**Hand-over after the customer visit: dancing toy robot**

The customer is a toy brand that sells only online. They want a battery-powered dancing robot with disco lights for hands, for children from three up. It plays music, walks forward, swings its arms and throws coloured patches of light on the floor. They plan 200,000 a year. Toys that arrive dead, or die the first time a child grabs them, come back as returns, and most of the list below follows from that.

- **Box:** their standard carton leaves 240 mm in height, 210 mm in width and 100 mm in depth, in whatever position the toy has stopped.
- **Mass:** at most 500 g with batteries.
- **Batteries:** their own pack of three AA cells (IEC LR6, 14.5 x 50.5 mm, 4.5 V together), fitted before dispatch. The toy may sit in a warehouse for six months and must still start.
- **Play time:** four hours a set, at a mean draw of 2 W.
- **Walking:** at least 15 mm/s on a hard floor with fresh cells.
- **Leg force:** each leg must keep moving against 3 N at the foot.
- **Rough play:** a child will hold an arm or a leg while it runs, and push the arms about. Nothing may break, and it must dance again when let go.
- **Standing:** it must not topple when tilted 10 degrees.
- **Falls:** it must work after falls from 850 mm, and after the courier.
- **Safety:** EN 71-1 and IEC 62115. A gap between moving parts that lets in a 5 mm rod must let in a 12 mm rod too. Opening the battery compartment takes a tool, and whatever holds it shut must stay on the toy or its door.
- **Use:** indoors, dry. The buyer assembles nothing.
- **Looks:** it must read as a friendly robot in a thumbnail picture.

The designer's answer:

**What the child and the courier do to it**

Normal dancing is light work; the hard cases come from outside. At the 500 g limit, a fall from 850 mm brings 0.5 x 9.81 x 0.85 = 4.2 J. A held limb puts whatever the drive can give into small plastic parts. The energy budget is tight as well: 2 W at the nominal 4.5 V is 0.44 A, and four hours of that is 1.8 Ah, about what an alkaline AA gives at this current.

**One motor for four limbs**

Separate motors for arms and legs would allow free choreography. But a 130-size motor takes about 0.3 A at its rating, so a second one could lift the mean to about 0.75 A, or 3 Ah in four hours. The cells don't hold that. One motor therefore turns a cross shaft with a crank at each end, half a turn apart. Each crank pin drives the leg and the arm on its side.

**Walking without lifting a foot**

A robot that lifts its feet must first lean over the standing one. The inner edge of a sole lies 25.2 - 18.2 = 7 mm off the centre plane, so without leaning it would fall. Both feet stay down instead. Each has a plain front roller and a rear roller with a soft tyre, a ratchet and a pawl. One foot holds while the other rolls ahead.

Legs hinged at the shaft would be simpler than sliding ones. At 93 mm height, though, a 5 mm swing tilts the sole 3.1 degrees, which lifts one roller 2.3 mm above its partner 42 mm away. So the legs slide level, 10 mm in all.

With 1.2 mm allowed for play, two strokes give 17.6 mm. The ratchet steps 12π/20 = 1.9 mm, so nine whole teeth count: 17 mm a turn.

**Slides that don't jam**

The foot pushes 93 mm below the crank, and the guides span only 28 mm. Each end of them therefore carries 93/28 = 3.3 times the foot force. At friction 0.1, both ends together add 0.66 of that force, so the crank must push with 1.7 times the force at the foot.

Each acetal carrier runs on two 4 mm steel rods, staggered front to rear to gain that span. Two of its four eyes are round and two are upright slots, so an error in rod pitch can't clamp it. Shelves on the gearbox, 0.4 mm above and below the eyes, catch them in a fall.

The carrier's tongue leaves the pelvis through a slot. At the end of a stroke that slot would open 10.6 mm, which takes a 5 mm finger but not a 12 mm one. Wings on the tongue cut the gap to 3.1 mm.

The boots are cut flat on their inner sides and stand 14 mm apart. As round there as on the outside, their soles would leave only 3.8 mm, and the space just above them would take a 5 mm rod, and so a child's finger, but not a 12 mm one.

**Torque, and a clutch for held limbs**

- **Needed:** 3 N at both feet takes 2 x 3 x 1.7 x 5 mm = 51 mN m at mid stroke. Lifting a 35 g arm adds at most 2 mN m.
- **Given:** the motor's 0.8 mN m at 9,000 rpm passes through 3 x 3.2 x 3.4 x 3.6 = 117.5:1. At 60% efficiency that is 56 mN m at 77 rpm; I rate it at 55.

Moulded acetal gears of module 0.5 fit this chain beside the shaft. A worm would save stages, but its sliding teeth would waste more of a small surplus.

Stalled, the motor draws about three times its rated current and could give some 170 mN m. The output gear therefore drives the shaft through a toothed clutch, off which it lifts against a spring. I estimate that it starts to lift at 69 mN m and slips by 85, still to be tested. At 85 mN m the output teeth carry 9.4 N. The gear is then lifted by 0.8 mm and meshes over 1.9 mm; with a form factor of 0.3 that is 33 MPa, half of acetal's yield stress of about 65; fatigue from repeated slips is to be tested.

**Arms with their own stops**

An arm could be driven by a pin on the leg carrier, but its load would then pass through the slides. A link from the crank pin to a 21 mm lever avoids that and swings the arm 27.8 degrees.

A child can push an arm hard just when crank and link are in line, where a small torque becomes a large force. A keel under each shoulder therefore meets the trunk 0.3 degrees past each end of the swing and takes a push outward directly. A push back into the swing goes through link and crank pin, at three to four times the force on the hand.

**Disco light without turning balls**

Turning balls need more motors or shafts through the arms. Fixed domes in clear polycarbonate do the job with flashing lamps. Each has 49 small lenses behind its facets, and a red, a green and a blue lamp on a board above. The lead runs through the hollow shoulder journal, where it only twists.

**Cells, wires and the off switch**

Cells in the feet would lower the centre of mass, but their wires would flex at every turn of the crank: 1.28 x 14,400 s = 18,400 times a set. They lie side by side in the back instead, and the legs have no wires.

A slide switch breaks the plus lead, so storage drains nothing. A resettable fuse at the plus terminal guards the wiring, and a second, smaller one guards the motor. Supply wires are pressed into clips behind the cranks. The door has two tongues and a captive screw in a brass insert.

**Shells that mould and close**

At this volume the shells are injection moulded in ABS, with walls of about 2 mm, drafted along the pull. Head, trunk, pelvis and arms split front to rear, with screws from behind. The legs split left to right, with screws on the inner side, so no screw shows from the front. The black visor and panels against white, with lit blue eyes, carry the thumbnail. Pins are cut and guide rods headed from wire, and the shaft is sawn from 2.5 mm hexagon bar.

**Order of assembly and service**

The back lies open in a nest with contacts, fuse, switch and supply wires. The drive is built apart, with motor, gears, main board and both legs, and is laid onto pegs in the back. The arms are hooked over the crank pins. All six plugs then go into the main board, which lies uppermost. Chest and pelvis front carry no wires and close the body; the head closes round the neck. Cells and door come last. The user opens only the battery door.

**Check against the brief**

- **Box:** met. 210 of 240 mm high and 185 of 210 mm wide; 90 of 100 mm deep with the feet at the ends of their stroke.
- **Mass:** met, about 419 g of 500: 350 g and three cells of 23 g.
- **Three AA cells:** met. The bay is 44.2 x 55 mm, the cells 3 x 14.5 = 43.5 by 50.5 mm.
- **Storage:** met, if the toy is packed switched off.
- **Four hours at 2 W:** likely missed. 0.45 A x 4.5 V is 2.0 W, but under load the cells average about 1.2 V each: 8 Wh / 3.6 V = 2.2 Ah, and they give about 1.8. Lamps and sound must draw less; then to be tested.
- **15 mm/s:** met by calculation, 17 mm x 1.28 = 22 mm/s. If more play costs a tooth, 19 mm/s remain.
- **3 N at each foot:** 53 mN m needed against a rated 55. That is thin and rests on greased rods; dry, at friction 0.2, it takes 72. The gear ratio must rise, at some cost in speed, and the force be tested. It is leg force, not thrust: a standing foot's tyre carries only about 1 N of weight and slips first.
- **Held limbs:** to be tested, mainly the clutch's spread. The crank pins' strength against a limb pushed back must be worked out. On the slipping clutch the motor draws 0.4 A, all that its fuse holds; a trip stops the motor until the toy is switched off, so that fuse must hold more.
- **10 degrees:** about 11.5 backward on the rollers, with the centre of mass estimated at 101 mm; to be tested.
- **Falls and courier:** to be tested.
- **Gaps:** the hip slots meet the rule, and so does the space between the boots: 2 x (25.2 - 18.2) = 14 mm lets a 12 mm rod through, with 2 mm in hand for play, and doesn't close as they slide. To be tested: the shoulders through their swing.
- **Battery door:** met, by a captive screw that takes a screwdriver.
- **The rest of both standards:** to be tested.
- **No assembly by the buyer:** met.
- **Looks:** to be tested with the customer's own pictures.
- **Music and light:** the speaker's loudness and the patches on the floor are to be tested.

Two more weak spots stay open: the pawls drop by their own weight and must run dry and clean, or else get springs, and the toy walks straight on and can't sense a wall, which the customer must be asked about.

design.py (build123d, millimetres) builds the pieces and their assembly, and ends with product, the parts list, where each made piece names the folder of its shop programs. Its other words: bodies: what moves as one, the first standing still; joins: how the copies of a body hold; joints: a tree, each at 0 in the pose drawn; stops: copies that meet at the end of a range; loops: pins that close a linkage; couples: gears, screws, belts and cables; followers: pushed along until they touch; rolls: how it runs on the floor; cables: drawn only; order: each copy with the way it comes from, and how far; show: about six seconds of the product at work; along: threaded on before the wire is fixed; yearly: how many are made in a year; spec: the ratings, loads, sizes and flows of such a product; drives: what moves each axis. Part 1 of 3:

FILE: design.py
"""HT-01 dancing toy robot: one motor shuffles both legs and swings both arms, whose hands are disco lights.

x runs to the robot's left, y to its rear, z up. The shells of head and trunk keep their heights above the floor; an arm's
origin is on the shoulder axis, a leg's on the floor under its seam, and round pieces stand on their own axes."""

import math
from bisect import bisect
from functools import cache
from itertools import accumulate

from build123d import *


FRONT, REAR = -1, 1  # the halves of head, trunk and arms, along y
INNER, OUTER = -1, 1  # the halves of the left leg, along x
LEFT, RIGHT = 1, -1
ON = "curve"  # an outline's point that lies on a curve; the others are corners

# ---- Moulding and screws
WALL, DRAFT, LEAN, LEAST_DRAFT, FIT = 2, 1, 2, 0.6, 0.1
SCREW_D, PILOT_D, PILOT_DEPTH, SCREW_HOLE_D, LEAD_IN = 2.3, 1.8, 16, 2.5, 0.3
BOSS_D, SPIGOT, WELL_D, WELL_WALL, WELL_FLOOR = 5, 0.8, 4.9, 1.2, 1.6
TAB_W, TAB_T, STAKE_SPREAD, STAKE_H = 6, 1.2, 0.7, 0.8
BOARD_T, RIB_T = 1.2, 1.2

# ---- Head. Rows: height, half width, half depth, fullness
HEAD_ROWS = [(154.5, 16.5, 17, 2.1), (158.5, 24.8, 21.6, 2.6), (163.5, 29.3, 24.6, 3), (169, 30.3, 26, 3.3), (180, 29.5, 26, 3.3), (193, 28, 22.8, 2.9),
             (199, 24.3, 18.8, 2.5), (203, 19, 14.6, 2.3), (206.5, 12.5, 9.5, 2.1), (208.5, 5.8, 4.4, 2), (209.1, 1.8, 1.4, 2)]
CHIN_Z, CREST_H = 155.5, 0.9
CREST_PAD = [(6.3, 205), (8, 213)]
CREST_RIBS = [[(12.4, 196.5), (14.6, 196), (14.6, 211), (12.4, 211)], [(16.6, 200), (19, 198.7), (19, 210), (16.6, 210)], [(23, 195.5), (27, 194.8), (28.5, 196), (23, 204)]]
VISOR = [(0, 192, ON), (11.7, 190.7, ON), (22.3, 185.6), (24.8, 180, ON), (25.6, 172, ON), (22.6, 164.3, ON), (16, 161.1, ON), (8, 160.4, ON), (0, 160.3, ON)]
VISOR_SUNK, VISOR_T, VISOR_BEVEL = 0.7, 1.5, 1.6
EYE = [(7.7, 176.6, ON), (10.3, 180.9, ON), (14.8, 184.1, ON), (18.8, 180.9, ON), (21.2, 175.9, ON), (19.3, 174.1, ON), (14.7, 173.6, ON), (9.9, 174.4, ON)]
EYE_RIM, EYE_SUNK = 1, (0.6, 0.1)  # the rim round each eye; how far rim and middle lie under the helmet's curve
SMILE = [(0, 165, ON), (4.5, 165.3, ON), (7.6, 167.2), (8.8, 167.1, ON), (9, 165.9), (5, 163.5, ON), (0, 163.1, ON)]
FACE_FLOOR_Y, FACE_FLOOR_T, FACE_LENS_T = -16, 1.5, 1.1
FACE_LENS = [(10.5, 162.4), (22.2, 172.6), (22.2, 180), (17.3, 185.3)]
VISOR_PEGS = [(8, 170.5), (-8, 170.5)]
VISOR_TABS = [(0, 191.2, 0), (8, 161.3, 2), (-8, 161.3, -2)]  # x, z and slant
EYE_LAMP, LAMP_HOLE_D, FACE_BOARD_Y, FACE_BOARD_SIZE, FACE_SCREW_X = (14.5, 178.5), 6, -8.5, (40, 15), 6
EAR_X, EAR_Z, EAR_TILT, EAR_D, EAR_T = 29.4, 179.3, 4, 28, 1.6
EAR_CROWN = [(14, 0), (11.3, 2.5), (7, 3.9), (0, 4.2)]  # radius and height
EAR_GROOVE = (1.4, 0.5)
EAR_SKIRT, EAR_TAB, EAR_RIB_T, EAR_RIB_BACK = 6.4, (5.6, 1.7, 1.4), 1.1, 2.8
HEAD_SCREWS = [(15, 164.5, -6), (-15, 164.5, -6), (0, 199.5, -6)]  # x, z and the y of the joint
SPEAKER_D, SPEAKER_T, SPEAKER_Z, SPEAKER_Y, MAGNET_D, MAGNET_T = 27, 2.6, 179, 19.5, 14, 2.6
SOUND_HOLES, SOUND_HOLE_D = [(0, 1), (4.5, 6), (9, 12)], 1.6  # radius and count of each ring

# ---- Trunk. Rows: height, half width, depth and fullness of the chest, depth and fullness of the back
WAIST = (29.7, 27.2, 3.6)
TRUNK_ROWS = [(83, *WAIST, *WAIST[1:]), (92, *WAIST, *WAIST[1:]), (98, 30.5, 28.2, 3.4, 27, 3.4), (102.5, 33.3, 29.2, 3.1, 26.8, 3), (108.5, 39, 30.2, 2.8, 26.5, 2.6),
              (113, 41.8, 30.6, 2.8, 26.3, 2.4), (118, 42.7, 30.8, 2.8, 26.2, 2.4), (126, 42.5, 30.6, 2.9, 26, 2.4), (135, 40, 29.3, 2.9, 25, 2.4), (142.5, 36.3, 26.4, 2.9, 22.8, 2.5),
              (146.3, 33.2, 22.7, 2.8, 20.3, 2.5), (148.6, 29.7, 18, 2.7, 16.5, 2.5), (150, 23, 12, 2.5, 11.5, 2.5), (150.6, 13, 6.5, 2.2, 6.5, 2.2)]
SKIRT_Z, ARMPIT, SIDE_SLANT = 85.5, (42.3, 116.6), 20.5
BREASTPLATE, BREASTPLATE_H = [(39.5, 89.6), (39.5, 116.2), (31, 118.7, ON), (24.5, 122.8, ON), (20.6, 130, ON), (19.6, 140, ON), (19.4, 153)], 0.8
FLANK = [(50, 80), (50, 116.6), (38.3, 116.6), (33, 108.9, ON), (24, 102.6, ON), (14, 98.3, ON), (9, 94.6, ON), (7.6, 89.5), (7.6, 80)]
FLANK_EARS, EAR_W, EAR_REACH, PEG_D = [(15, 102.6, -24.2, -70), (29.6, 111.2, -14.5, -52)], 5.4, 5.6, 2.2  # x, z, y and way of each ear
KEEPER_Z, KEEPER_T, KEEPER_GAP, KEEPER_LEAD_IN = 101.6, 1, 1.2, 1.5  # the rib beside an arm link
NECK_D, NECK_TOP = 36.4, 155.3
NECK_KEY, NECK_FLANGE, NECK_FLANGE_Z = (10, 8), 2, (157.5, 159.1)
CHEST_LENS_Z, CHEST_LENS_D, CHEST_LENS_Y, CHEST_LENS_T, CHEST_LENS_CROWN = 116.3, 23, -31.2, 2, 0.7
BEZEL_D, BEZEL_Y = (33, 26), (-30, -33)
CHEST_LENS_TABS, CHEST_LENS_TAB_R = (45, 135, 270), 9.4
CHEST_LENS_PAD = [(7.2, -2.5), (10.2, -4.5), (11, 0, ON), (10.2, 4.5), (7.2, 2.5)]
TRUNK_SCREWS = [(33, 119, -7), (-33, 119, -7), (14.5, 141, -8), (-14.5, 141, -8)]
SKIRT_SLOTS, SKIRT_SLOT_Z, SKIRT_SLOT_W = [(-17, 24), (0, 25.3), (17, 24)], (86.8, 88.2), 6  # x and inner depth
MAIN_BOARD_Y, MAIN_BOARD_Z, MAIN_BOARD_W, MAIN_SCREW = -16.2, (119.6, 132.8, 143.5), (36.4, 22.6), (14, 129.6)  # its back; its foot, shoulders and top
MAIN_BAR, MAIN_RESTS = (6.8, 4.4), [(120.6, 9), (142.4, 6)]  # the bar for its screws; height and reach of the ribs behind it

# ---- Cell bay for three AA cells (IEC LR6, 14.5 x 50.5 at most)
CELL_D, CELL_L, CELL_NUB, CELL_PITCH = 14.3, 50.3, (5.1, 1.2), 14.6
BAY_W, BAY_Z, BAY_FLOOR_Y, BAY_WALL, PACK_Y = 44.2, (91.3, 146.3), 11.3, 1.6, 27.8
CELL_Y = BAY_FLOOR_Y + CELL_PITCH / 2
DOOR_T, DOOR_SCREW_Z, DOOR_CUP_Y, DOOR_TONGUE, DOOR_TONGUE_Y = 1.6, 151.8, (21.3, 24.5, 25.8), (3.4, 1.3, 1.4), 24.4
DOOR_SCREW_D, DOOR_SCREW_L, DOOR_THREAD_L, DOOR_WAIST_D, DOOR_HOLE_D, DOOR_POCKET_D = 2.5, 8, 3, 1.8, 2, 2.8
INSERT_D, INSERT_L, INSERT_BOSS_D = 3.5, 4, 6.6
CONTACT_T, CONTACT_W, CONTACT_H, CONTACT_GRIP = 0.5, 11, 12, 0.8
TAIL_X, TAIL_W, TAIL_L, TAIL_FOLD, TAIL_HOLE_D, TAIL_SLOT = 12, 3, {"terminal": 3, "bridge": 1.2}, 60, 1.1, 1.1  # the lengths are those past the fold
FUSE_D, FUSE_T, FUSE_Y, FUSE_LEGS, LEG_D = 7, 2.4, 0.5, 2.5, 0.5
DIMPLE_D, DIMPLE_H, CELL_SPRING_D, CELL_SPRING_WIRE, CELL_SPRING_FREE = 2.4, 0.6, 4.6, 0.4, 7
CELL_SPRING_L = BAY_Z[1] - BAY_Z[0] - CELL_L - 2 * CONTACT_T - DIMPLE_H

# ---- Pelvis. Rows as for the head
PELVIS_ROWS = [(50, 1.8, 1.8, 2), (50.7, 6.5, 7, 2.1), (52.8, 13.5, 14.3, 2.2), (58.2, 22.8, 21.2, 2.5), (63, 26.8, 24, 2.8), (68, 28.7, 25.5, 3), (76, 29.7, 26.4, 3.2), (87, 29.9, 26.7, 3.3)]
BELT_Z, BELT_PROUD, BELT_WALL, BELT_BLEND = (83.3, 89.3), 2, 1.75, 0.7
HIP_BAND, HIP_BAND_H = [(18.5, 76.6), (36, 77.4), (36, 84), (15.5, 84)], 0.8
WAIST_LENS, WAIST_LENS_PROUD, WAIST_LENS_BEVEL, WAIST_LENS_Y = [(7.3, 63), (15, 75.6), (12.9, 78.3)], 0.7, 0.5, -22.4
WAIST_LENS_TABS = [(10.3, 69.3, 58.5), (-10.3, 69.3, -58.5)]
WAIST_LENS_BARS, BAR_H, BAR_PROUD = [(74.4, 13), (70.4, 10), (66.4, 7)], 2.8, 0.4  # height and width of each
CROTCH_DENT, DENT_DEPTH = [(2.8, 55.2), (3.3, 59.4)], 0.5
PELVIS_SCREWS = [(12.5, 61.5, -5), (-12.5, 61.5, -5)]
SWITCH_Z, SWITCH_Y, SWITCH_BODY, SWITCH_EARS, SWITCH_HOLES, SWITCH_KNOB, SWITCH_TRAVEL = 69.5, 17.5, (12.7, 6.6, 6.4), (24, 0.4), 19, (3.8, 10), 3  # miniature slide switch
SWITCH_SCREW_D, SWITCH_HOLE_D, SWITCH_PITCH = 2, 2.4, 4.7

# ---- Arms, from the shoulder axis, hanging
SHOULDER_Z, SHOULDER_GAP = 138, 0.7
SHOULDER_RELIEF = 12  # degrees
KEEL_R, KEEL_T, KEEL_X, OVERSWING = 15, 4.5, 35.5, 0.3  # the stop under the hub, and the degrees that it leaves past the swing
SHOULDER = [(24, 0), (29, 8.5), (37.3, 16.3), (47.8, 21.2), (58, 22.4), (66, 22.2), (70.4, 20.5), (71.8, 16.3), (70.2, 9.8), (66.3, 1), (61.9, -8.3), (57.5, -14.3), (50, -17.2), (41, -17.7), (32, -16), (25.5, -9.5)]
SHOULDER_PEAK, SHOULDER_DEPTH, SHOULDER_FULL, PAULDRON_H, PAULDRON_BLEND = (46, 2), 15, 2.5, 1.5, 1
PAULDRON = [(15, -30), (48.8, -30), (48.8, -14), (48.8, -5, ON), (50, 5, ON), (54.4, 13.3, ON), (58, 21.5), (58.8, 34), (15, 34)]
ELBOW_D, ELBOW_T, ELBOW_R, ELBOW_Z, ELBOW_END, ELBOW_PIN, ELBOW_EXIT = 13.6, 1.4, 24, -22, 72, 62, 54  # the last three in degrees
HAND_X, FOREARM_Z = 69.5, -20.7
LEAD_GRIP, LEAD_GRIP_D = (73.3, -25), 1.6  # x and z of the notch that squeezes the lead
FOREARM = [(8, 0), (9.5, -1.3), (9.6, -3), (8.7, -4.3), (8.7, -5.7), (10.9, -8.8), (15.6, -27), (11.7, -31), (11.7, -33), (13, -34.1), (22.6, -34.6), (23, -35.1), (23, -39.2), (19.8, -39.5)]  # radius and height
FOREARM_BORE = [(6.9, -7), (9.3, -9.6), (13.7, -26.4), (10, -30.3), (10, -35.7), (21.4, -36.3), (21.4, -38), (19.8, -38.1)]
FOREARM_KEYHOLE, FOREARM_BUTTON, FOREARM_RELIEF = [(6, -27.5), (4, -18.8), (1.2, -16.3), (1.1, -10.3)], (-21.8, 7), 0.5
FOREARM_PANEL = [(9.6, -27.5), (20, -27.5), (20, -10.5), (8, -13)]
FOREARM_SCREWS = [(0, -13, 7), (0, -23, 0)]
DOME_R, DOME_T, DOME_Z, DOME_BRIM, DOME_BRIM_T = 19.2, 2, -36.35, 21.2, 1.6
DOME_SKIRT, DOME_FACETS = 5, [(90, 16, 0), (71, 16, 0.5), (52, 16, 0), (34, 10, 0.5), (17, 6, 0), (0, 1, 0)]  # each ring's angle from the tip, count and stagger
LENSLET_R, LENSLET_H = 11.5, 0.4  # their focus, 20 mm away, is at the lamps
HAND_BOARD_D, HAND_BOARD_FLATS, BRIM_FLATS = 37, 35.2, 40.8
JOURNAL_D, JOURNAL_X, HUB_D, SQUARE, SQUARE_END, LEAD_BORE, LEAD_SLIT = 10, (26.6, 28.6), 13, 6.8, 34, 3.6, 2
LEVER_L, LEVER_ANGLE, LEVER_T, LEVER_RING, LEVER_HEAD = 21, 45, 2.5, 0.6, 1.6

# ---- Legs. Rows: height, front, rear, half width, fullness
LEG_X, SOLE_Z, SOLE = 25.2, (1, 6), (-47, 33.4, 23.3, 3.1)
BOOT_GAP = 14  # between the flat inner sides of the boots; it must let a 12 mm rod through
BOOT_ROWS = [(0, -20, 32.2, 21.6, 2.4), (7, -20, 31.8, 21.4, 2.4), (15, -20, 29.4, 20.8, 2.4), (23, -19.4, 25.8, 20, 2.3), (29, -18.4, 22.6, 19, 2.3), (34, -16.6, 19, 16.8, 2.3), (40.5, -12, 13, 10.8, 2.4)]
TOE_Y = -20
TOE_ROWS = [(0, 26.3, 22.6, 2.5), (7, 25.8, 22.2, 2.5), (14, 24, 20.7, 2.5), (20, 20.4, 18.7, 2.5), (24.3, 14.5, 15.6, 2.5), (26.8, 7.5, 9, 2.3), (27.7, 2, 2.4, 2)]  # height, half length, half width, fullness
CUFF, CUFF_Z = (-13.5, 14, 11.9, 2.8), (37, 42.2)
CUFF_BLEND, SOLE_BLEND, ANKLE_BLEND, LEG_SEAM = 1.5, 0.6, 0.8, (0.5, 0.5)  # the seam's width and depth
THIGH_ROWS = [(35, -10.8, 10.8, 8.7, 3), (70, -9.5, 9.5, 7.2, 3)]
HIP_CUT = [(-13, 47.3), (-8, 50.3, ON), (0, 56.8, ON), (6.6, 66), (13, 66.4), (13, 80), (-13, 80)]
SHIN_RIDGE, SHIN_RIDGE_H = [(8.6, 19), (4, 38)], 0.8
ANKLE_Z, ANKLE_D, ANKLE_X, ANKLE_TILT, ANKLE_DISH = 28.5, (16, 10.4), (14.5, 20.7), 7, (6.4, 0.6)
TOE_T = [(6, -26.6), (6.4, -20.5, ON), (8, -13.6), (12.6, -8.2, ON), (15.2, -1.8), (15.2, -0.3), (9.5, 3.2, ON), (0, 4.6, ON)]  # across and along the toe's slope
TOE_SLOPE, TOE_T_PROUD = 45, 0.2
TOE_WEB_T, TOE_EYE_D, TOE_WEB_CORNER, TOE_PROP_W = 1.2, 7.7, 3, 5
TONGUE_W, TONGUE_DEPTH, TONGUE_BEND_Z = 10, 8, (56, 59.5)
SHUTTER_L, SHUTTER_W, SHUTTER_T, SHUTTER_RISE = 25, 5.5, 1.2, 1
TONGUE_FLANGE_T, TONGUE_FLANGE_Z, TONGUE_SLANT, KNEE_RIB_Z = 3, (32, 79), 7.5, 46
LEG_SCREWS = [(-33, 10.5, 5), (-9, 10.5, 6), (0, ANKLE_Z, -TONGUE_DEPTH / 2 - 1.5 * FIT)]  # y, z and the x of the joint
ROLLER_D, ROLLER_L, ROLLER_Y, ROLLER_T, AXLE_D, AXLE_L = 12, 21, (-21, 21), 1.3, 2, 31
TYRE_T, TYRE_W, RATCHET_D, RATCHET_TEETH, RATCHET_W = 1.4, 13, (8.6, 10), 20, 3
PAWL_PIVOT, PAWL_HUB_D, PAWL_T, PAWL_W, PAWL_LIFT, PAWL_STOP_D = (10.5, 9.6), 4.6, 2.2, 2, 12, 2.4

# ---- Drive
MODULE, PRESSURE_ANGLE, SHIFT, BACKLASH = 0.5, 20, 0.3, 0.05
MOTOR_TEETH, CROWN_TEETH, PINION_TEETH, SECOND_TEETH, THIRD_TEETH, OUTPUT_TEETH = 8, 24, 10, 32, 34, 36
CRANK_AT, CROWN_AT, THIRD_RISE = (-3, 93), (-3, 110.5), 20
CROWN_X, CROWN_R, CROWN_PINION_X = (1.7, 2.8, 4), (5.8, 7), -1.3  # tooth tips, web face and back
SECOND_X, THIRD_X, OUTPUT_X = (1, -1, -7), (-6.8, -4.9, -1.5, 0.2), (-4.2, -1.6, 4.5)  # flat face, step and end of each gear, and the third's collar
PIN_D, PIN_L, PIN_BOSS_D = 2, 19, 4.4
MOTOR_D, MOTOR_FLATS, MOTOR_L, MOTOR_Z, MOTOR_NOSE, MOTOR_TAIL, MOTOR_SHAFT = 20, 15, 25, 123.5, (6, 1.6), (10, 2), (2, 9.5)  # size 130 can
MOTOR_PINION_Z, MOTOR_TAG_Y, MOTOR_TAG_H, SUPPRESSOR = (114.5, 119), 6.2, 2.5, (2.3, 4)
CASE = [(8.9, MOTOR_Z), (-14.6, MOTOR_Z), (-14.6, 119), (-20.5, 119), (-24.9, 116.6), (-24.9, 90), (-22.6, 82), (-17.5, 78.5), (-17.5, 73.1), (20.4, 73.1), (20.4, 83.5), (16, 86.5), (8.9, 86.5)]
CASE_X, CASE_WALL, MOTOR_VENT = 9.6, 1.6, (9, 19)
CASE_SCREWS = [(12, 79.6, -7.2), (4, 118.6, -7.2), (-18.6, 85, -7.2)]
CASE_PEGS, CASE_PEG_D = {FRONT: (-24.9, (94, 112.3)), REAR: (8.9, (102, 113))}, 3.4  # the case's face, and the pegs' heights
SHAFT_AF, SHAFT_L = 2.5, 34
CLUTCH_D, CLUTCH_T, CLUTCH_TEETH, CLUTCH_TOOTH, CLUTCH_FLANK, CLUTCH_R = 10, 1.2, 4, (0.8, 0.8), 30, (2.2, 4.6)
CLUTCH_SLEEVE_D, CLUTCH_TAIL_D, OUTPUT_HUB_D, OUTPUT_WEB_T = 5.3, 4.6, 7.3, 2.1
CLUTCH_SPRING_D, CLUTCH_SPRING_WIRE, CLUTCH_SPRING_FREE, WASHER = 9.2, 0.8, 10.2, (5.3, 10, 1)
THROW, CRANK_JOURNAL_D, CRANK_WEB_W, CRANK_PIN_D, CRANK_X = 5, 5.6, 7.6, 4.6, (7.4, 14.4, 17.7, 25)  # journal, web, pin and its end
CARRIER_X, CARRIER_T = 18, 2.6
CARRIER = [(-16.3, 105.5), (-16.3, 114.6), (0.3, 114.6), (0.3, 105.5), (4, 102), (4, 88.6), (11.8, 83), (11.8, 74), (TONGUE_W / 2, 66), (TONGUE_W / 2, 24), (-TONGUE_W / 2, 24), (-TONGUE_W / 2, 83.3),
           (-10, 86.5), (-10, 99)]
GUIDES = [(-8, 111.2, FRONT), (3.5, 78.3, REAR)]  # the middle of each guide, and the end at which its eye is round
GUIDE_X, GUIDE_L, GUIDE_EYE, EYE_SLOT, LUG_T, LUG_R, SHELF_T, SHELF_GAP = 15.7, 16.6, (5, 6.8), 0.5, 3, 3.8, 1.4, 0.3
ROD_D, ROD_HEAD = 4, (6, 1)
LINK_L, LINK_X, LINK_T, LINK_EYE_D, LINK_W, PIVOT_SCREW_L = 37.5, 20.9, 2.2, 7.6, 7, 5

# ---- Wiring
WIRE_D, POWER_D, RIBBON_D, PAD_PITCH, HAND_PADS_X = 0.9, 1.2, 1.8, 2.54, 4
CLIP_SLIT, CLIP_DEPTH, POCKET_CLIPS, FLOOR_CLIP, FUSE_CLIP = 1.1, 3.5, (25.2, (97, 109)), (16.5, 119), (19.5, 131)
UNDER_BAY_CLIP_X, SWITCH_CLIP, LEAD_CLIP = 22, (-15, 18.1, 70), (12.5, -10, 133.8)
SOCKET_Z, HAND_SOCKET_Z = 123.5, 133.2
SOCKETS = {"supply": (13.8, SOCKET_Z, 2), "motor": (-5.2, SOCKET_Z, 1.25), "right hand": (-6.9, HAND_SOCKET_Z, 1.25), "left hand": (6.9, HAND_SOCKET_Z, 1.25),
           "head": (3.5, SOCKET_Z, 1.25), "switch": (-13, SOCKET_Z, 2)}  # x, z and pitch
FACE_SOCKETS = {"neck": -3.6, "speaker": 3.6}

UNDER_BAY_Z = BAY_Z[0] - BAY_WALL - CLIP_SLIT / 2 - 2 * FIT
SWITCH_PIN_Y = SWITCH_Y - SWITCH_BODY[2] - 2.5
CLUTCH_X = OUTPUT_X[0] + CLUTCH_T
CLUTCH_SPRING_X = (CLUTCH_X + OUTPUT_WEB_T, CRANK_X[0] - STAKE_H - WASHER[2])
LUG_SPAN = GUIDE_L + 2 * THROW + 1
ROD_L = LUG_SPAN + 2 * LUG_T
LEVER_X, LINK_END_X = JOURNAL_X[0] - 2.5 * FIT - LEVER_RING - LEVER_T, LINK_X - 1.5 * FIT


# ---------------------------------------------------------------- Outlines and drafted solids
def tan(degrees):
    return math.tan(math.radians(degrees))


def polar(length, degrees, start=(0, 0)):
    return start[0] + length * math.cos(math.radians(degrees)), start[1] + length * math.sin(math.radians(degrees))


def bearing(a, b):
    return math.degrees(math.atan2(b[1] - a[1], b[0] - a[0]))


def knee(a, b, from_a, from_b):
    """The point at those distances from a and b, left of the way from a to b."""
    span = math.dist(a, b)
    return polar(from_a, bearing(a, b) + math.degrees(math.acos((from_a**2 + span**2 - from_b**2) / (2 * from_a * span))), a)


def point(axis, u, v, h):
    """h lies along the axis; u and v are the other two coordinates in their usual order."""
    return Vector({"X": (h, u, v), "Y": (u, h, v), "Z": (u, v, h)}[axis])


def rect(u0, u1, v0, v1):
    return [(u0, v0), (u1, v0), (u1, v1), (u0, v1)]


def bar(u, v, length, width, slant=0):
    return [polar(b * width / 2, slant + 90, polar(a * length / 2, slant, (u, v))) for a, b in ((-1, -1), (1, -1), (1, 1), (-1, 1))]


def flipped(outline, hand=RIGHT):
    return [(hand * p[0], *p[1:]) for p in outline]


def both(half):
    """The symmetric outline of which this is one half."""
    return half + [p for p in flipped(half[::-1]) if p[0]]


def rounded(corners, radius):
    out = []
    for a, b, c in zip(corners[-1:] + corners[:-1], corners, corners[1:] + corners[:1]):
        back, on = bearing(b, a), bearing(b, c)
        half = ((on - back + 180) % 360 - 180) / 2
        leg, bulge = radius / tan(abs(half)), radius / math.sin(math.radians(abs(half))) - radius
        out += [polar(leg, back, b), (*polar(bulge, back + half, b), ON), polar(leg, on, b)]
    return out


def grown(outline, by):
    """The outline moved outward all round."""
    ring = list(zip(outline[-1:] + outline[:-1], outline, outline[1:] + outline[:1]))
    way, out = math.copysign(90, sum(a[0] * b[1] - a[1] * b[0] for a, b, _ in ring)), []
    for a, b, c in ring:
        first = bearing(a, b)
        half = ((bearing(b, c) - first + 180) % 360 - 180) / 2
        out.append((*polar(by if ON in b else by / math.cos(math.radians(half)), first + half - way, b), *b[2:]))
    return out


def rim(outline, spots):
    """Lines, arcs and splines through the spots, from corner to corner of the outline."""
    corners = [k for k, p in enumerate(outline) if ON not in p]
    if not corners:
        return [Edge.make_spline(spots, periodic=True)]
    runs = [(spots + spots)[a : b + 1] for a, b in zip(corners, corners[1:] + [corners[0] + len(spots)])]
    return [Edge.make_line(*r) if len(r) == 2 else Edge.make_three_point_arc(*r) if len(r) == 3 else Edge.make_spline(r) for r in runs]


def ruled(*rims):
    """The solid between rims; the first and last are flat."""
    faces = [Face(Wire(rims[0])), Face(Wire(rims[-1]))]
    for near, far in zip(rims, rims[1:]):
        for a, b in zip(near, far):
            faces.append(Face(Wire.make_polygon([a @ 0, a @ 1, b @ 1, b @ 0])) if a.geom_type == GeomType.LINE else Face.make_surface_from_curves(a, b))
    return Solid(Shell(faces))


def prism(axis, outline, h0, h1, grow=0, draft=DRAFT):
    """The outline at h0, drawn in by the draft toward h1; a negative draft widens it."""
    ends = ((h0, grow), (h1, grow - abs(h1 - h0) * tan(draft)))
    return ruled(*(rim(outline, [point(axis, *p[:2], h) for p in grown(outline, by)]) for h, by in ends))


def post(axis, u, v, h0, h1, d, draft=0):
    """A pin of diameter d at h0, drawn in by the draft toward h1."""
    base, long = Plane(point(axis, u, v, h0), z_dir=point(axis, 0, 0, h1 - h0)), abs(h1 - h0)
    return Solid.make_cone(d / 2, d / 2 - long * tan(draft), long, base) if draft else Solid.make_cylinder(d / 2, long, base)


def bore(axis, u, v, h0, h1, d):
    """A cored hole of diameter d at its mouth h0, which has a lead-in."""
    return post(axis, u, v, h0, h1, d, LEAST_DRAFT).fuse(post(axis, u, v, h0, h0 + math.copysign(2 * LEAD_IN, h1 - h0), d + 2 * LEAD_IN, 45))


def pin_seat(axis, u, v, h0, h1, d):
    """A cored hole that holds a pin's end at its floor h1, where its diameter is d."""
    return bore(axis, u, v, h0, h1, d + 2 * abs(h1 - h0) * tan(LEAST_DRAFT))


def turned(profile):
    """The solid of revolution about z inside these radii and heights."""
    return Solid.revolve(Face(Wire.make_polygon([(r, 0, z) for r, z in [(0, profile[0][1]), *profile, (0, profile[-1][1])]])), 360, Axis.Z)


def stock(axis, outline, side, inset=0, draft=LEAST_DRAFT):
    """What lies on one side of the parting within the outline: it trims a form, and gives its flat faces their draft."""
    return prism(axis, outline, -side * 0.3 * (inset > 0), side * 45, -inset, draft)


def solid(shape):
    return max(shape.solids(), key=lambda s: s.volume)


def blended(band, radius, ends=(0, 1)):
    """Half of an upright band, with its lower (0) and upper (1) edge rounded."""
    rims = band.edges().filter_by(GeomType.BSPLINE).sort_by(SortBy.LENGTH)[-2:].sort_by(Axis.Z)
    return solid(band).fillet(radius, [rims[end] for end in ends]) if radius else band


# ---------------------------------------------------------------- Sculpted forms
def arch(half, depth, full, slope, past, steps):
    """Evenly spaced points (across, high) over a half superellipse that starts past the parting and leans in by slope."""
    high = depth + past
    lean, fine = min(slope * high, half / 2), []
    for k in range(401):
        t = math.pi * k / 400
        rise = math.sin(t) ** (2 / full) if 0 < k < 400 else 0
        fine.append(Vector((half + lean * (past / high - rise)) * math.copysign(abs(math.cos(t)) ** (2 / full), math.cos(t)), high * rise - past))
    run = [0, *accumulate((b - a).length for a, b in zip(fine, fine[1:]))]
    spots = [(bisect(run, s := run[-1] * k / steps) - 1, s) for k in range(1, steps)]
    between = [fine[k] + (fine[k + 1] - fine[k]) * ((s - run[k]) / (run[k + 1] - run[k])) for k, s in spots]
    return [fine[0], *between, fine[-1]], Vector(-lean, high).normalized() * (run[-1] / steps)


def even(rows):
    """Rows at even steps, on curves that pass through the given ones and never overshoot them."""
    steps = [math.hypot(b[0] - a[0], max(abs(v - u) for u, v in zip(a[1:4], b[1:4]))) for a, b in zip(rows, rows[1:])]
    rates = [[(v - u) / h for u, v in zip(a, b)] for a, b, h in zip(rows, rows[1:], steps)]
    slopes = [rates[0], *([2 * p * q / (p + q) if p * q > 0 else 0 for p, q in zip(a, b)] for a, b in zip(rates, rates[1:])), rates[-1]]
    out, count = [], 2 * len(rows) - 2
    for i in range(count):
        s, k = i * sum(steps) / (count - 1), 0
        while k < len(steps) - 1 and s > steps[k]:
            s, k = s - steps[k], k + 1
        t, h = s / steps[k], steps[k]
        out.append([(1 + 2 * t) * (1 - t) ** 2 * a + t * (1 - t) ** 2 * h * p + t * t * (3 - 2 * t) * b + t * t * (t - 1) * h * q for a, b, p, q in zip(rows[k], rows[k + 1], slopes[k], slopes[k + 1])])
    return out


def hull(axis, rows, side, inset=0):
    """One half of a smooth upright body, pulled along the axis. Rows: height, from and to along the parting, depth, fullness."""
    rows, past, wires = even(rows), 0.8 + inset / 4, []
    for k, (z, u0, u1, depth, full) in enumerate(rows):
        a, b = rows[max(k - 1, 0)], rows[min(k + 1, len(rows) - 1)]
        tilts = [math.atan2(way * (b[i] - a[i]), b[0] - a[0]) for i, way in ((1, -1), (2, 1), (3, 1))]
        rise = inset * (math.sin(tilts[0]) + math.sin(tilts[1]) + 2 * math.sin(tilts[2])) / 4
        less = [(inset - rise * math.sin(t)) / math.cos(t) for t in tilts]
        u0, u1, depth, z = u0 + less[0], u1 - less[1], depth - less[2], z + rise
        spots, way = arch((u1 - u0) / 2, depth, full, tan(LEAN) / max(min(map(math.cos, tilts[:2])), 0.3), past, 12)
        spots = [point(axis, (u0 + u1) / 2 + p.X, z, side * p.Y) for p in spots]
        curve = Edge.make_spline(spots, [point(axis, way.X, 0, s * side * way.Y) for s in (1, -1)], parameters=list(range(13)), scale=False)
        wires.append(Wire([curve, Edge.make_line(spots[-1], spots[0])]))
    return Solid.make_loft(wires)


def centred(rows):
    return [(z, -half, half, depth, full) for z, half, depth, full in rows]


def upright(section, z0, z1):
    return [(z0, *section), (z1, *section)]


def pillow(outline, peak, depth, full, side, inset=0):
    """One half of a cushion with this outline at the parting, highest at peak, pulled along y."""
    outline = grown([(*p, ON) for p in outline], -inset)
    size = sum(math.dist(p[:2], peak) for p in outline) / len(outline)
    spots, _ = arch(size, depth - inset, full, tan(2 * LEAN), 0.8 + inset / 4, 23)
    rings = [[Vector(peak[0] + (x - peak[0]) * s.X / size, side * s.Y, peak[1] + (z - peak[1]) * s.X / size) for x, z, _ in outline] for s in spots[:12]]
    return Solid.make_loft([Wire(rim(outline, ring)) for ring in rings])


def reach(form, axis, u, v, side):
    """Where the form's outside lies along the axis."""
    hits = form.find_intersection_points(Axis(point(axis, u, v, 0), point(axis, 0, 0, 1)))
    return side * max(side * p.dot(point(axis, 0, 0, 1)) for p, _ in hits)


# ---------------------------------------------------------------- Screw bosses, wells and staked tabs
def bosses(axis, screws, side):
    """Bosses from the wall on that side to the joint, where each enters its well's socket."""
    return [post(axis, u, v, h - side * SPIGOT, side * 40, BOSS_D, -LEAST_DRAFT) for u, v, h in screws]


def pilots(axis, screws, side, room):
    return [bore(axis, u, v, h - side * SPIGOT, side * min(side * reach(room, axis, u, v, side), side * h - SPIGOT + PILOT_DEPTH), PILOT_D) for u, v, h in screws]


def tubes(axis, screws, side):
    return [post(axis, u, v, h, side * 40, WELL_D + 2 * WELL_WALL, -DRAFT) for u, v, h in screws]


def wells(axis, screws, side, grow=0):
    return [post(axis, u, v, h + side * (SPIGOT + WELL_FLOOR - grow), side * 45, WELL_D + 2 * grow, -LEAST_DRAFT) for u, v, h in screws]


def sockets(axis, screws, side):
    return [post(axis, u, v, h, h + side * SPIGOT, BOSS_D + 1.5 * FIT).fuse(post(axis, u, v, h, h + side * 3, SCREW_HOLE_D)) for u, v, h in screws]


def beyond(axis, features, side):
    """The ends of bosses and tubes that stand out past the parting of the half on that side."""
    other = prism(axis, rect(-99, 99, -99, 250), 0, -side * 30, draft=0)
    return [end for f in features if (end := f & other)]


def tabs(places, root, face, staked):
    """Tabs along y from root through a wall whose back is at face; heat flattens their ends into heads."""
    out, swell = [], (TAB_W + 2 * STAKE_SPREAD) * (TAB_T + 2 * STAKE_SPREAD) / (TAB_W * TAB_T)
    for x, z, slant in places:
        outline = bar(x, z, TAB_W, TAB_T, slant)
        out.append(prism("Y", outline, root, face + (0 if staked else STAKE_H * swell), FIT / 2, DRAFT))
        out += [prism("Y", outline, face, face + STAKE_H, STAKE_SPREAD, 0)] if staked else []
    return out


def stud_end(axis, u, v, face, d, staked, hollow=0):
    """The end of a round stud past face, or the head into which heat flattens it; hollow is the area of a hole through both."""
    head = d + 2 * STAKE_SPREAD
    swell = (math.pi * head**2 / 4 - hollow) / (math.pi * d**2 / 4 - hollow)
    return post(axis, u, v, face, face + STAKE_H, head) if staked else post(axis, u, v, face, face + STAKE_H * swell, d, LEAST_DRAFT)


def tab_slots(places, y0, y1):
    return [prism("Y", bar(x, z, TAB_W, TAB_T, slant), y0, y1, FIT, 0) for x, z, slant in places]


# ---------------------------------------------------------------- Head
@cache
def skull(side, inset=0):
    return hull("Y", centred(HEAD_ROWS), side, inset)


def face_recess(grow=0):
    return prism("Y", both(VISOR), FACE_FLOOR_Y + grow, -30, grow, -LEAST_DRAFT)


def visor_bevel():
    """The chamfer round the visor, which follows the helmet's curve."""
    outline, rims = both(VISOR), []
    depths = [reach(skull(FRONT), "Y", *p[:2], FRONT) for p in outline]
    for grow, ys in ((-1, [FACE_FLOOR_Y - 1] * len(depths)), (-0.4, [y + VISOR_SUNK + 0.5 for y in depths]), (VISOR_BEVEL, [y - 0.1 for y in depths]), (VISOR_BEVEL + 1, [-30] * len(depths))):
        rims.append(rim(outline, [Vector(p[0], y, p[1]) for p, y in zip(grown(outline, grow), ys)]))
    return ruled(*rims)


@cache
def helmet_form(side, inset=0):
    form = skull(side, inset) & stock("Y", rect(-40, 40, CHIN_Z, 220), side, inset)
    return solid(form - face_recess(inset * FACE_FLOOR_T / WALL)) if side == FRONT else form


def crest(side):
    outlines = [both(CREST_PAD), *(flipped(rib, hand) for rib in CREST_RIBS for hand in (LEFT, RIGHT))]
    return (skull(side, -CREST_H) & Compound([prism("Y", o, 0, side * 26, draft=LEAST_DRAFT) for o in outlines])).solids()


def ear_place(hand):
    """z points out of the head, y up."""
    return Pos(hand * EAR_X, 0, EAR_Z) * Rot(0, -hand * EAR_TILT, 0) * Rot(0, 0, hand * 90) * Rot(90, 0, 0)


def ear_ribs(side):
    """A rib above and one below each ear, notched for its tabs."""
    near = EAR_D / 2 + 4 * FIT
    return [prism("X", rect(way * near, way * (near + EAR_RIB_T), -EAR_SKIRT - EAR_RIB_BACK, 4), -side * hand * 0.5, side * hand * 28, draft=-LEAST_DRAFT).moved(ear_place(hand)) for hand in (LEFT, RIGHT) for way in (1, -1)]


def ear_seats():
    wide, long, thick = EAR_TAB
    seat = post("Z", 0, 0, -EAR_SKIRT - 2, 6, EAR_D + 2 * FIT).fuse(prism("Z", bar(0, 0, wide, EAR_D + 2 * long), -EAR_SKIRT - FIT, thick - EAR_SKIRT + FIT, FIT, 0))
    return [seat.moved(ear_place(hand)) for hand in (LEFT, RIGHT)]


def neck_key(side, grow=0, z0=NECK_TOP - 1, z1=NECK_FLANGE_Z[1], start=0):
    return prism("Y", rect(-NECK_KEY[0] - grow, NECK_KEY[0] + grow, z0, z1), start, side * (NECK_KEY[1] + grow), draft=LEAST_DRAFT)


def helmet_notches(side):
    return [*ear_seats(), neck_key(side, FIT, CHIN_Z - 2, NECK_FLANGE_Z[0] + 1, -side)]


def face_screws():
    return [(way * FACE_SCREW_X, EYE_LAMP[1], FACE_BOARD_Y - BOARD_T) for way in (1, -1)]


def make_helmet_front():
    room, posts = helmet_form(FRONT, WALL), bosses("Y", HEAD_SCREWS, FRONT)
    stands = [post("Y", x, z, y, FACE_FLOOR_Y, BOSS_D, -DRAFT) for x, z, y in face_screws()]
    with BuildPart() as helmet:
        add([helmet_form(FRONT), *crest(FRONT)])
        add(visor_bevel(), mode=Mode.SUBTRACT)
        add(room.cut(*posts, *stands, *ear_ribs(FRONT)), mode=Mode.SUBTRACT)
        add([*helmet_notches(FRONT), *pilots("Y", HEAD_SCREWS, FRONT, room)], mode=Mode.SUBTRACT)
        add([bore("Y", x, z, y, FACE_FLOOR_Y + 0.7, PILOT_D) for x, z, y in face_screws()], mode=Mode.SUBTRACT)
        add([post("Y", way * EYE_LAMP[0], EYE_LAMP[1], FACE_FLOOR_Y - 1, FACE_FLOOR_Y + 2, LAMP_HOLE_D) for way in (1, -1)], mode=Mode.SUBTRACT)
        add(tab_slots(VISOR_TABS, FACE_FLOOR_Y - 0.5, FACE_FLOOR_Y + 2), mode=Mode.SUBTRACT)
    return helmet.part


def make_helmet_rear():
    seat = post("Y", 0, SPEAKER_Z, SPEAKER_Y - SPEAKER_T, 30, SPEAKER_D + 2.6, -DRAFT)
    seat = seat.cut(post("Y", 0, SPEAKER_Z, SPEAKER_Y, 10, SPEAKER_D + FIT, -DRAFT), post("Y", 0, SPEAKER_Z, 10, 31, SPEAKER_D - 1.4, DRAFT))
    holes = [polar(r, 360 * k / count, (0, SPEAKER_Z)) for r, count in SOUND_HOLES for k in range(count)]
    posts = tubes("Y", HEAD_SCREWS, REAR)
    with BuildPart() as helmet:
        add([helmet_form(REAR), *crest(REAR)])
        add(helmet_form(REAR, WALL).cut(*posts, *ear_ribs(REAR), seat), mode=Mode.SUBTRACT)
        add(beyond("Y", posts, REAR))
        add([*helmet_notches(REAR), *wells("Y", HEAD_SCREWS, REAR), *sockets("Y", HEAD_SCREWS, REAR)], mode=Mode.SUBTRACT)
        add([post("Y", x, z, SPEAKER_Y, 30, SOUND_HOLE_D) for x, z in holes], mode=Mode.SUBTRACT)
    return helmet.part


def face_features(grow, y0, y1, draft=DRAFT):
    return [prism("Y", outline, y0, y1, grow, draft) for outline in (EYE, flipped(EYE), both(SMILE))]


def make_visor(staked=True):
    """Two pegs on its back hold the lens down on the face floor."""
    pegs = [post("Y", x, z, FACE_FLOOR_Y - FACE_LENS_T - FIT / 2, -30, VISOR_T, -DRAFT) for x, z in VISOR_PEGS]
    with BuildPart() as visor:
        add(skull(FRONT, VISOR_SUNK) & prism("Y", both(VISOR), FACE_FLOOR_Y, -30, -FIT, LEAST_DRAFT))
        add((skull(FRONT, VISOR_SUNK + VISOR_T) & prism("Y", both(VISOR), FACE_FLOOR_Y + 0.5, -30, -FIT - VISOR_T, LEAST_DRAFT)).cut(*pegs), mode=Mode.SUBTRACT)
        add(face_features(FIT / 2, FACE_FLOOR_Y - 0.5, -30, 0), mode=Mode.SUBTRACT)
        add(tabs(VISOR_TABS, FACE_FLOOR_Y - 1, FACE_FLOOR_Y + FACE_FLOOR_T, staked))
    return visor.part


def eye_hollows(grow=0):
    return (skull(FRONT, FACE_LENS_T + 0.4 - grow) & Compound(face_features(grow - FACE_LENS_T, FACE_FLOOR_Y + 0.5, -30)[:2])).solids()


def make_face_lens():
    with BuildPart() as lens:
        add(prism("Y", both(FACE_LENS), FACE_FLOOR_Y, FACE_FLOOR_Y - FACE_LENS_T))
        *rims, smile = face_features(0, FACE_FLOOR_Y - FACE_LENS_T, -30)
        add((skull(FRONT, EYE_SUNK[0]) & Compound(rims)).solids())
        add((skull(FRONT, EYE_SUNK[1]) & Compound([*face_features(-EYE_RIM, FACE_FLOOR_Y - FACE_LENS_T / 2, -30)[:2], smile])).solids())
        add(eye_hollows(), mode=Mode.SUBTRACT)
    return lens.part


def make_ear_cap():
    wide, long, thick = EAR_TAB
    with BuildPart() as ear:
        for less, mode in ((0, Mode.ADD), (EAR_T, Mode.SUBTRACT)):
            crown = [(r * (1 - 2 * less / EAR_D), h - less * (1 - (2 * r / EAR_D) ** 4 * 0.6)) for r, h in EAR_CROWN]
            crown[0] = (crown[0][0] - EAR_SKIRT * tan(LEAST_DRAFT), crown[0][1])
            with BuildSketch(Plane.XZ):
                with BuildLine():
                    Spline(*crown, tangents=((-0.4, 1), (-1, 0)))
                    Polyline(crown[-1], (0, -EAR_SKIRT), (EAR_D / 2 - less, -EAR_SKIRT), crown[0])
                make_face()
            revolve(axis=Axis.Z, mode=mode)
            if not less:
                sunk = ear.part.moved(Pos(0, 0, -EAR_GROOVE[1]))
                add(prism("Z", bar(0, 0, EAR_D + 2, EAR_GROOVE[0]), 0.8, 6, draft=-5) - sunk, mode=Mode.SUBTRACT)
        with BuildSketch(Plane.XY.offset(-EAR_SKIRT)):
            Rectangle(wide, EAR_D + 2 * long)
            Circle(EAR_D / 2 - EAR_T / 2, mode=Mode.SUBTRACT)
        extrude(amount=thick)
    return ear.part


def make_speaker():
    """Its face is at z = 0 and its magnet below."""
    with BuildPart() as speaker:
        Cylinder(SPEAKER_D / 2, SPEAKER_T, align=(Align.CENTER, Align.CENTER, Align.MAX))
        Cylinder(MAGNET_D / 2, SPEAKER_T + MAGNET_T, align=(Align.CENTER, Align.CENTER, Align.MAX))
        Cylinder(SPEAKER_D / 2 - 1.2, 0.6, align=(Align.CENTER, Align.CENTER, Align.MAX), mode=Mode.SUBTRACT)
    return speaker.part


def make_face_board():
    with BuildPart() as board:
        with BuildSketch():
            RectangleRounded(*FACE_BOARD_SIZE, 1)
            with GridLocations(2 * FACE_SCREW_X, 0, 2, 1):
                Circle(SCREW_HOLE_D / 2, mode=Mode.SUBTRACT)
        extrude(amount=BOARD_T)
    return board.part


# ---------------------------------------------------------------- Trunk
@cache
def trunk(side, inset=0):
    return hull("Y", centred([(*r[:2], *(r[2:4] if side == FRONT else r[4:])) for r in TRUNK_ROWS]), side, inset)


def side_x(z):
    """The slanted flat of the trunk, against which a shoulder lies."""
    return ARMPIT[0] - (z - ARMPIT[1]) * tan(SIDE_SLANT)


def bay(grow=0):
    return prism("Y", rect(-BAY_W / 2, BAY_W / 2, *BAY_Z), BAY_FLOOR_Y - grow, 35, grow, -LEAST_DRAFT)


def chest_lens_seat(grow=0):
    return post("Y", 0, CHEST_LENS_Z, CHEST_LENS_Y + grow, -40, CHEST_LENS_D + 2 * (FIT + grow), -DRAFT)


@cache
def trunk_form(side, inset=0):
    bottom = SKIRT_Z - 2 * inset
    form = trunk(side, inset) & stock("Y", both([(side_x(bottom), bottom), (side_x(160), 160)]), side, inset)
    form += post("Z", 0, 0, 140, 160, NECK_D - 2 * inset) & stock("Y", rect(-25, 25, 138, NECK_TOP), side, inset)
    if side == REAR:
        return solid(form - bay(inset * BAY_WALL / WALL))
    return solid((form + post("Y", 0, CHEST_LENS_Z, -25, CHEST_LENS_Y + inset, BEZEL_D[1] - 1, 10) if inset else form) - chest_lens_seat(inset))


def collars(side):
    """The ribs in which the shoulder journals run; their tips taper to enter the groove between lever and hub."""
    ribs = [flipped(rect(*JOURNAL_X, SHOULDER_Z - JOURNAL_D / 2 - 2, NECK_TOP), hand) for hand in (LEFT, RIGHT)]
    return [prism("Y", rib, side, side * 32, draft=-LEAST_DRAFT).fuse(prism("Y", rib, side, -side * FIT, draft=20)) for rib in ribs]


def trunk_notches(side):
    """The bores for the journals, flared at the rim, and for the shoulder hubs, and the way for the leads up the neck."""
    bores = [post("X", 0, SHOULDER_Z, hand * (JOURNAL_X[0] - 1), hand * (JOURNAL_X[1] + 1), JOURNAL_D + 2 * FIT) for hand in (LEFT, RIGHT)]
    hubs = [post("X", 0, SHOULDER_Z, hand * (JOURNAL_X[1] + 0.5), hand * (side_x(SHOULDER_Z) + 4), HUB_D + 3 * FIT) for hand in (LEFT, RIGHT)]
    mouth = [(y, SHOULDER_Z + way * (JOURNAL_D / 2 + flare)) for way in (1, -1) for y, flare in ((-side * 0.5, 0.9), (side * 1.5, -0.3))[::way]]
    mouths = [prism("X", mouth, hand * (JOURNAL_X[0] - 1), hand * (JOURNAL_X[1] + 1), draft=0) for hand in (LEFT, RIGHT)]
    return [*bores, *mouths, *hubs, *(keel_ways() if side == FRONT else []), neck_key(side, -WALL, NECK_TOP - 3, NECK_FLANGE_Z[1] + 1, -side)]


def keel_ways():
    """The sector in which a shoulder's keel swings. Its front edge stops a lifted arm, and the rim of the back stops one that is pushed the other way."""
    axis, front, radius = (0, SHOULDER_Z), -90 - FRONT_STOP, math.hypot(KEEL_R, KEEL_T) + 4 * FIT
    last = front - math.degrees(math.asin(KEEL_T / radius))
    sector = [(1, SHOULDER_Z), polar(KEEL_T, front - 90, axis), polar(radius, last, axis), (*polar(radius, (last - 95) / 2, axis), ON), polar(radius, -95, axis), (1, SHOULDER_Z - radius - FIT)]
    return [prism("X", sector, hand * (JOURNAL_X[1] + 1), hand * (ARMPIT[0] + 1), draft=0) for hand in (LEFT, RIGHT)]


def neck_stub(side):
    return [neck_key(side, 0, z1=NECK_FLANGE_Z[0] + 0.5), neck_key(side, NECK_FLANGE, *NECK_FLANGE_Z)]


def skirt_slots(side, grow):
    return [prism("Y", rect(x - SKIRT_SLOT_W / 2, x + SKIRT_SLOT_W / 2, *SKIRT_SLOT_Z), side * (y - 40 * grow), side * 32, grow, 0) for x, y in SKIRT_SLOTS]


def case_pegs(side):
    """Pads that bear on the gearbox, and the pointed pegs that enter it."""
    face, heights = CASE_PEGS[side]
    tip = face - side * (CASE_WALL - 2 * FIT)
    return [post("Y", 0, z, face + side * FIT, side * 35, CASE_PEG_D + 1.6, -DRAFT).fuse(post("Y", 0, z, face + side, tip, CASE_PEG_D), post("Y", 0, z, tip, tip - side * 2 * LEAD_IN, CASE_PEG_D, 45)) for z in heights]


def flank_opening(hand, grow):
    return prism("Y", flipped(FLANK, hand), 1, -36, grow + 0.15, LEAST_DRAFT)


def chest_lens_tabs():
    return [(*polar(CHEST_LENS_TAB_R, a, (0, CHEST_LENS_Z)), a + 90) for a in CHEST_LENS_TABS]

def make_chest(staked=True):
    """Four pegs are staked over the ears of the flanks."""
    room, posts = trunk_form(FRONT, WALL), bosses("Y", TRUNK_SCREWS, FRONT)
    ears = [(hand * x, z, y) for x, z, y, _ in FLANK_EARS for hand in (LEFT, RIGHT)]
    pegs = [post("Y", x, z, y, -35, PEG_D + 1.6, -DRAFT).fuse(post("Y", x, z, y, y + EAR_T, PEG_D), stud_end("Y", x, z, y + EAR_T, PEG_D, staked)) for x, z, y in ears]
    breastplate = trunk(FRONT, -BREASTPLATE_H) & prism("Y", both(BREASTPLATE), 0, -36, 0.3, LEAST_DRAFT)
    bezel = post("Y", 0, CHEST_LENS_Z, BEZEL_Y[0] + 0.5, BEZEL_Y[1], BEZEL_D[0], math.degrees(math.atan2((BEZEL_D[0] - BEZEL_D[1]) / 2, BEZEL_Y[0] + 0.5 - BEZEL_Y[1])))
    with BuildPart() as chest:
        add([trunk_form(FRONT), breastplate, bezel, *neck_stub(FRONT)])
        add(chest_lens_seat(), mode=Mode.SUBTRACT)
        add(room.cut(*posts, *pegs, *collars(FRONT), *case_pegs(FRONT)), mode=Mode.SUBTRACT)
        add([flank_opening(hand, FIT / 2) for hand in (LEFT, RIGHT)], mode=Mode.SUBTRACT)
        add([*trunk_notches(FRONT), *skirt_slots(FRONT, FIT), *tab_slots(chest_lens_tabs(), CHEST_LENS_Y - 0.5, CHEST_LENS_Y + 3)], mode=Mode.SUBTRACT)
        add(pilots("Y", TRUNK_SCREWS, FRONT, room), mode=Mode.SUBTRACT)
    return chest.part


def flank_ear(x, z, y0, y1, way, grow=0, draft=0):
    """The strip from a flank's edge to its peg on the chest."""
    return prism("Y", bar(*polar((EAR_REACH - EAR_W / 2) / 2, way, (x, z)), EAR_REACH + EAR_W / 2, EAR_W, way), y0, y1, grow, draft)


def link_keeper():
    """A rib just above the crank pin's orbit, which keeps the arm link on that pin."""
    edge = LINK_X + LINK_T + KEEPER_GAP
    lead_in = prism("Z", [(edge - 1, 1), (edge - 1, -KEEPER_LEAD_IN - 1), (edge + KEEPER_LEAD_IN + 1, 1)], KEEPER_Z - KEEPER_T, KEEPER_Z + KEEPER_T, draft=0)
    return prism("Y", rect(edge, ARMPIT[0], KEEPER_Z - KEEPER_T / 2, KEEPER_Z + KEEPER_T / 2), 0, -35, draft=-LEAST_DRAFT) - lead_in


@cache
def make_flank_left():
    roots = [flank_ear(x, z, y + EAR_T, -35, way, draft=-LEAST_DRAFT) for x, z, y, way in FLANK_EARS]
    with BuildPart() as flank:
        add(trunk_form(FRONT) & flank_opening(LEFT, -FIT / 2))
        add(trunk_form(FRONT, WALL).cut(*roots, link_keeper()), mode=Mode.SUBTRACT)
        add([flank_ear(x, z, y + EAR_T, y, way, -FIT) for x, z, y, way in FLANK_EARS])
        add([post("Y", x, z, y - 1, y + 3, PEG_D + 1.5 * FIT) for x, z, y, _ in FLANK_EARS] + skirt_slots(FRONT, FIT)[2:], mode=Mode.SUBTRACT)
    return flank.part


def other_hand(piece):
    with BuildPart() as mirrored:
        add(piece)
        mirror(about=Plane.YZ, mode=Mode.REPLACE)
    return mirrored.part


def make_flank_right():
    return other_hand(make_flank_left())


def make_chest_lens(staked=True):
    radius, face = CHEST_LENS_D / 2, CHEST_LENS_Y - CHEST_LENS_T
    with BuildPart() as lens:
        with BuildSketch(Plane.XY.offset(CHEST_LENS_Z)):
            with BuildLine():
                Polyline((0, face - CHEST_LENS_CROWN), (0, CHEST_LENS_Y), (radius, CHEST_LENS_Y), (radius - 0.05, face + 0.5), (radius - 0.6, face))
                TangentArc((0, face - CHEST_LENS_CROWN), (radius - 0.6, face), tangent=(1, 0))
            make_face()
        revolve(axis=Axis((0, 0, CHEST_LENS_Z), (0, 1, 0)))
        add([prism("Y", flipped(CHEST_LENS_PAD, hand), face + 0.8, face - CHEST_LENS_CROWN, draft=12).moved(Pos(0, 0, CHEST_LENS_Z)) for hand in (LEFT, RIGHT)])
        add(tabs(chest_lens_tabs(), CHEST_LENS_Y - 0.5, CHEST_LENS_Y + WALL, staked))
    return lens.part


def contact_places():
    """Middle, width and end wall of each plate: minus terminal and a bridge below, plus terminal and a bridge above."""
    return [(way * x, wide, end) for way, end in ((-1, 0), (1, 1)) for x, wide in ((CELL_PITCH, CONTACT_W), (-CELL_PITCH / 2, CONTACT_W + CELL_PITCH))]


def contact_ribs():
    """The ribs on the end walls, with the grooves that take the plates' edges."""
    ribs, top = [], BAY_FLOOR_Y + CONTACT_H
    for end, way in ((0, 1), (1, -1)):
        z = BAY_Z[end]
        rib = prism("Y", rect(-BAY_W / 2 - 0.5, BAY_W / 2 + 0.5, z - way * 0.6, z + way * (CONTACT_T + 1.1)), BAY_FLOOR_Y - 0.5, top, draft=LEAST_DRAFT)
        for x, wide, _ in (c for c in contact_places() if c[2] == end):
            rib -= prism("Y", rect(x - wide / 2 + FIT / 2, x + wide / 2 - FIT / 2, z, z + way * (CONTACT_T + FIT / 2)), BAY_FLOOR_Y, top + 1, draft=-LEAST_DRAFT)
            rib -= prism("Y", rect(x - wide / 2 + CONTACT_GRIP, x + wide / 2 - CONTACT_GRIP, z + way * 0.3, z + way * 3), BAY_FLOOR_Y, top + 1, draft=-LEAST_DRAFT)
        ribs.append(rib)
    return ribs


def tongue_slots(z0=SKIRT_Z - 2):
    wide, thick, _ = DOOR_TONGUE
    return [prism("Z", bar(way * CELL_PITCH / 2, DOOR_TONGUE_Y + thick / 2, wide, thick), BAY_Z[0] + 0.2, z0, FIT, -LEAST_DRAFT) for way in (1, -1)]


def wire_clip(x, z, way, y, wide=CLIP_SLIT + 2 * RIB_T):
    """A rib across a wire that runs at that angle from x toward z; the wire is pressed into its slit from the front."""
    return prism("Y", bar(x, z, RIB_T, wide, way), y, 35, draft=-LEAST_DRAFT) - prism("Y", bar(x, z, 3, CLIP_SLIT, way), y + CLIP_DEPTH, y - 1, draft=-LEAST_DRAFT)


def wire_clips():
    """They keep the supply wires behind the cranks: under the bay, in the pockets beside it, and on its floor."""
    floor, (x, heights) = BAY_FLOOR_Y - BAY_WALL, POCKET_CLIPS
    clips = [wire_clip(hand * x, z, 90, BAY_FLOOR_Y - 1, 7) for hand in (LEFT, RIGHT) for z in heights]
    clips += [wire_clip(hand * FLOOR_CLIP[0], FLOOR_CLIP[1], 0, floor - CLIP_DEPTH - FIT) for hand in (LEFT, RIGHT)]
    return [*clips, wire_clip(*FUSE_CLIP, 90, floor - CLIP_DEPTH - FIT), *(wire_clip(hand * UNDER_BAY_CLIP_X, UNDER_BAY_Z, 0, BAY_FLOOR_Y - 1) for hand in (LEFT, RIGHT))]


def make_back():
    pack = rounded(rect(-BAY_W / 2 - WALL, BAY_W / 2 + WALL, BAY_Z[0] - BAY_WALL, BAY_Z[1] + BAY_WALL), 2)
    posts = tubes("Y", TRUNK_SCREWS, REAR)
    cradles = [prism("Z", both([(2.4, BAY_FLOOR_Y - 0.5), (0.5, BAY_FLOOR_Y + 2.4)]), BAY_Z[0] + 9, BAY_Z[1] - 11, draft=0).moved(Pos(way * CELL_PITCH / 2, 0, 0)) for way in (1, -1)]
    tails = [prism("Y", bar(hand * TAIL_X, BAY_Z[end] + (0.5 - end) * TAIL_SLOT, TAIL_W + 4 * FIT, TAIL_SLOT), BAY_FLOOR_Y - 2, BAY_FLOOR_Y, draft=0) for hand in (LEFT, RIGHT) for end in (0, 1)]
    root = NECK_D / 2 - 1
    boss = [post("Y", 0, DOOR_SCREW_Z, DOOR_CUP_Y[0], root, INSERT_BOSS_D, -DRAFT), prism("Y", rect(-WALL, WALL, BAY_Z[1] + 1, DOOR_SCREW_Z), DOOR_CUP_Y[0], root, draft=-DRAFT)]
    with BuildPart() as back:
        add([trunk_form(REAR), prism("Y", pack, 12, PACK_Y, 0.1, LEAST_DRAFT), *boss, *neck_stub(REAR)])
        add([bay(), prism("Y", rect(-BAY_W / 2, BAY_W / 2, BAY_Z[1] - 1, BAY_Z[1] + 3), PACK_Y - DOOR_T, PACK_Y + 1, 0.2, 0)], mode=Mode.SUBTRACT)
        add(trunk_form(REAR, WALL).cut(*posts, *collars(REAR), *wire_clips(), *(peg & prism("Y", rect(-9, 9, 90, 130), 0, BAY_FLOOR_Y, draft=0) for peg in case_pegs(REAR))), mode=Mode.SUBTRACT)
        add([*beyond("Y", posts, REAR), *contact_ribs(), *cradles])
        add([*trunk_notches(REAR), *skirt_slots(REAR, FIT), *tongue_slots(), *tails], mode=Mode.SUBTRACT)
        add([*back_wells(), *sockets("Y", TRUNK_SCREWS, REAR), post("Y", 0, DOOR_SCREW_Z, DOOR_CUP_Y[0], DOOR_CUP_Y[0] - INSERT_L, INSERT_D)], mode=Mode.SUBTRACT)
    return back.part


def back_wells(grow=0):
    return wells("Y", TRUNK_SCREWS, REAR, grow)
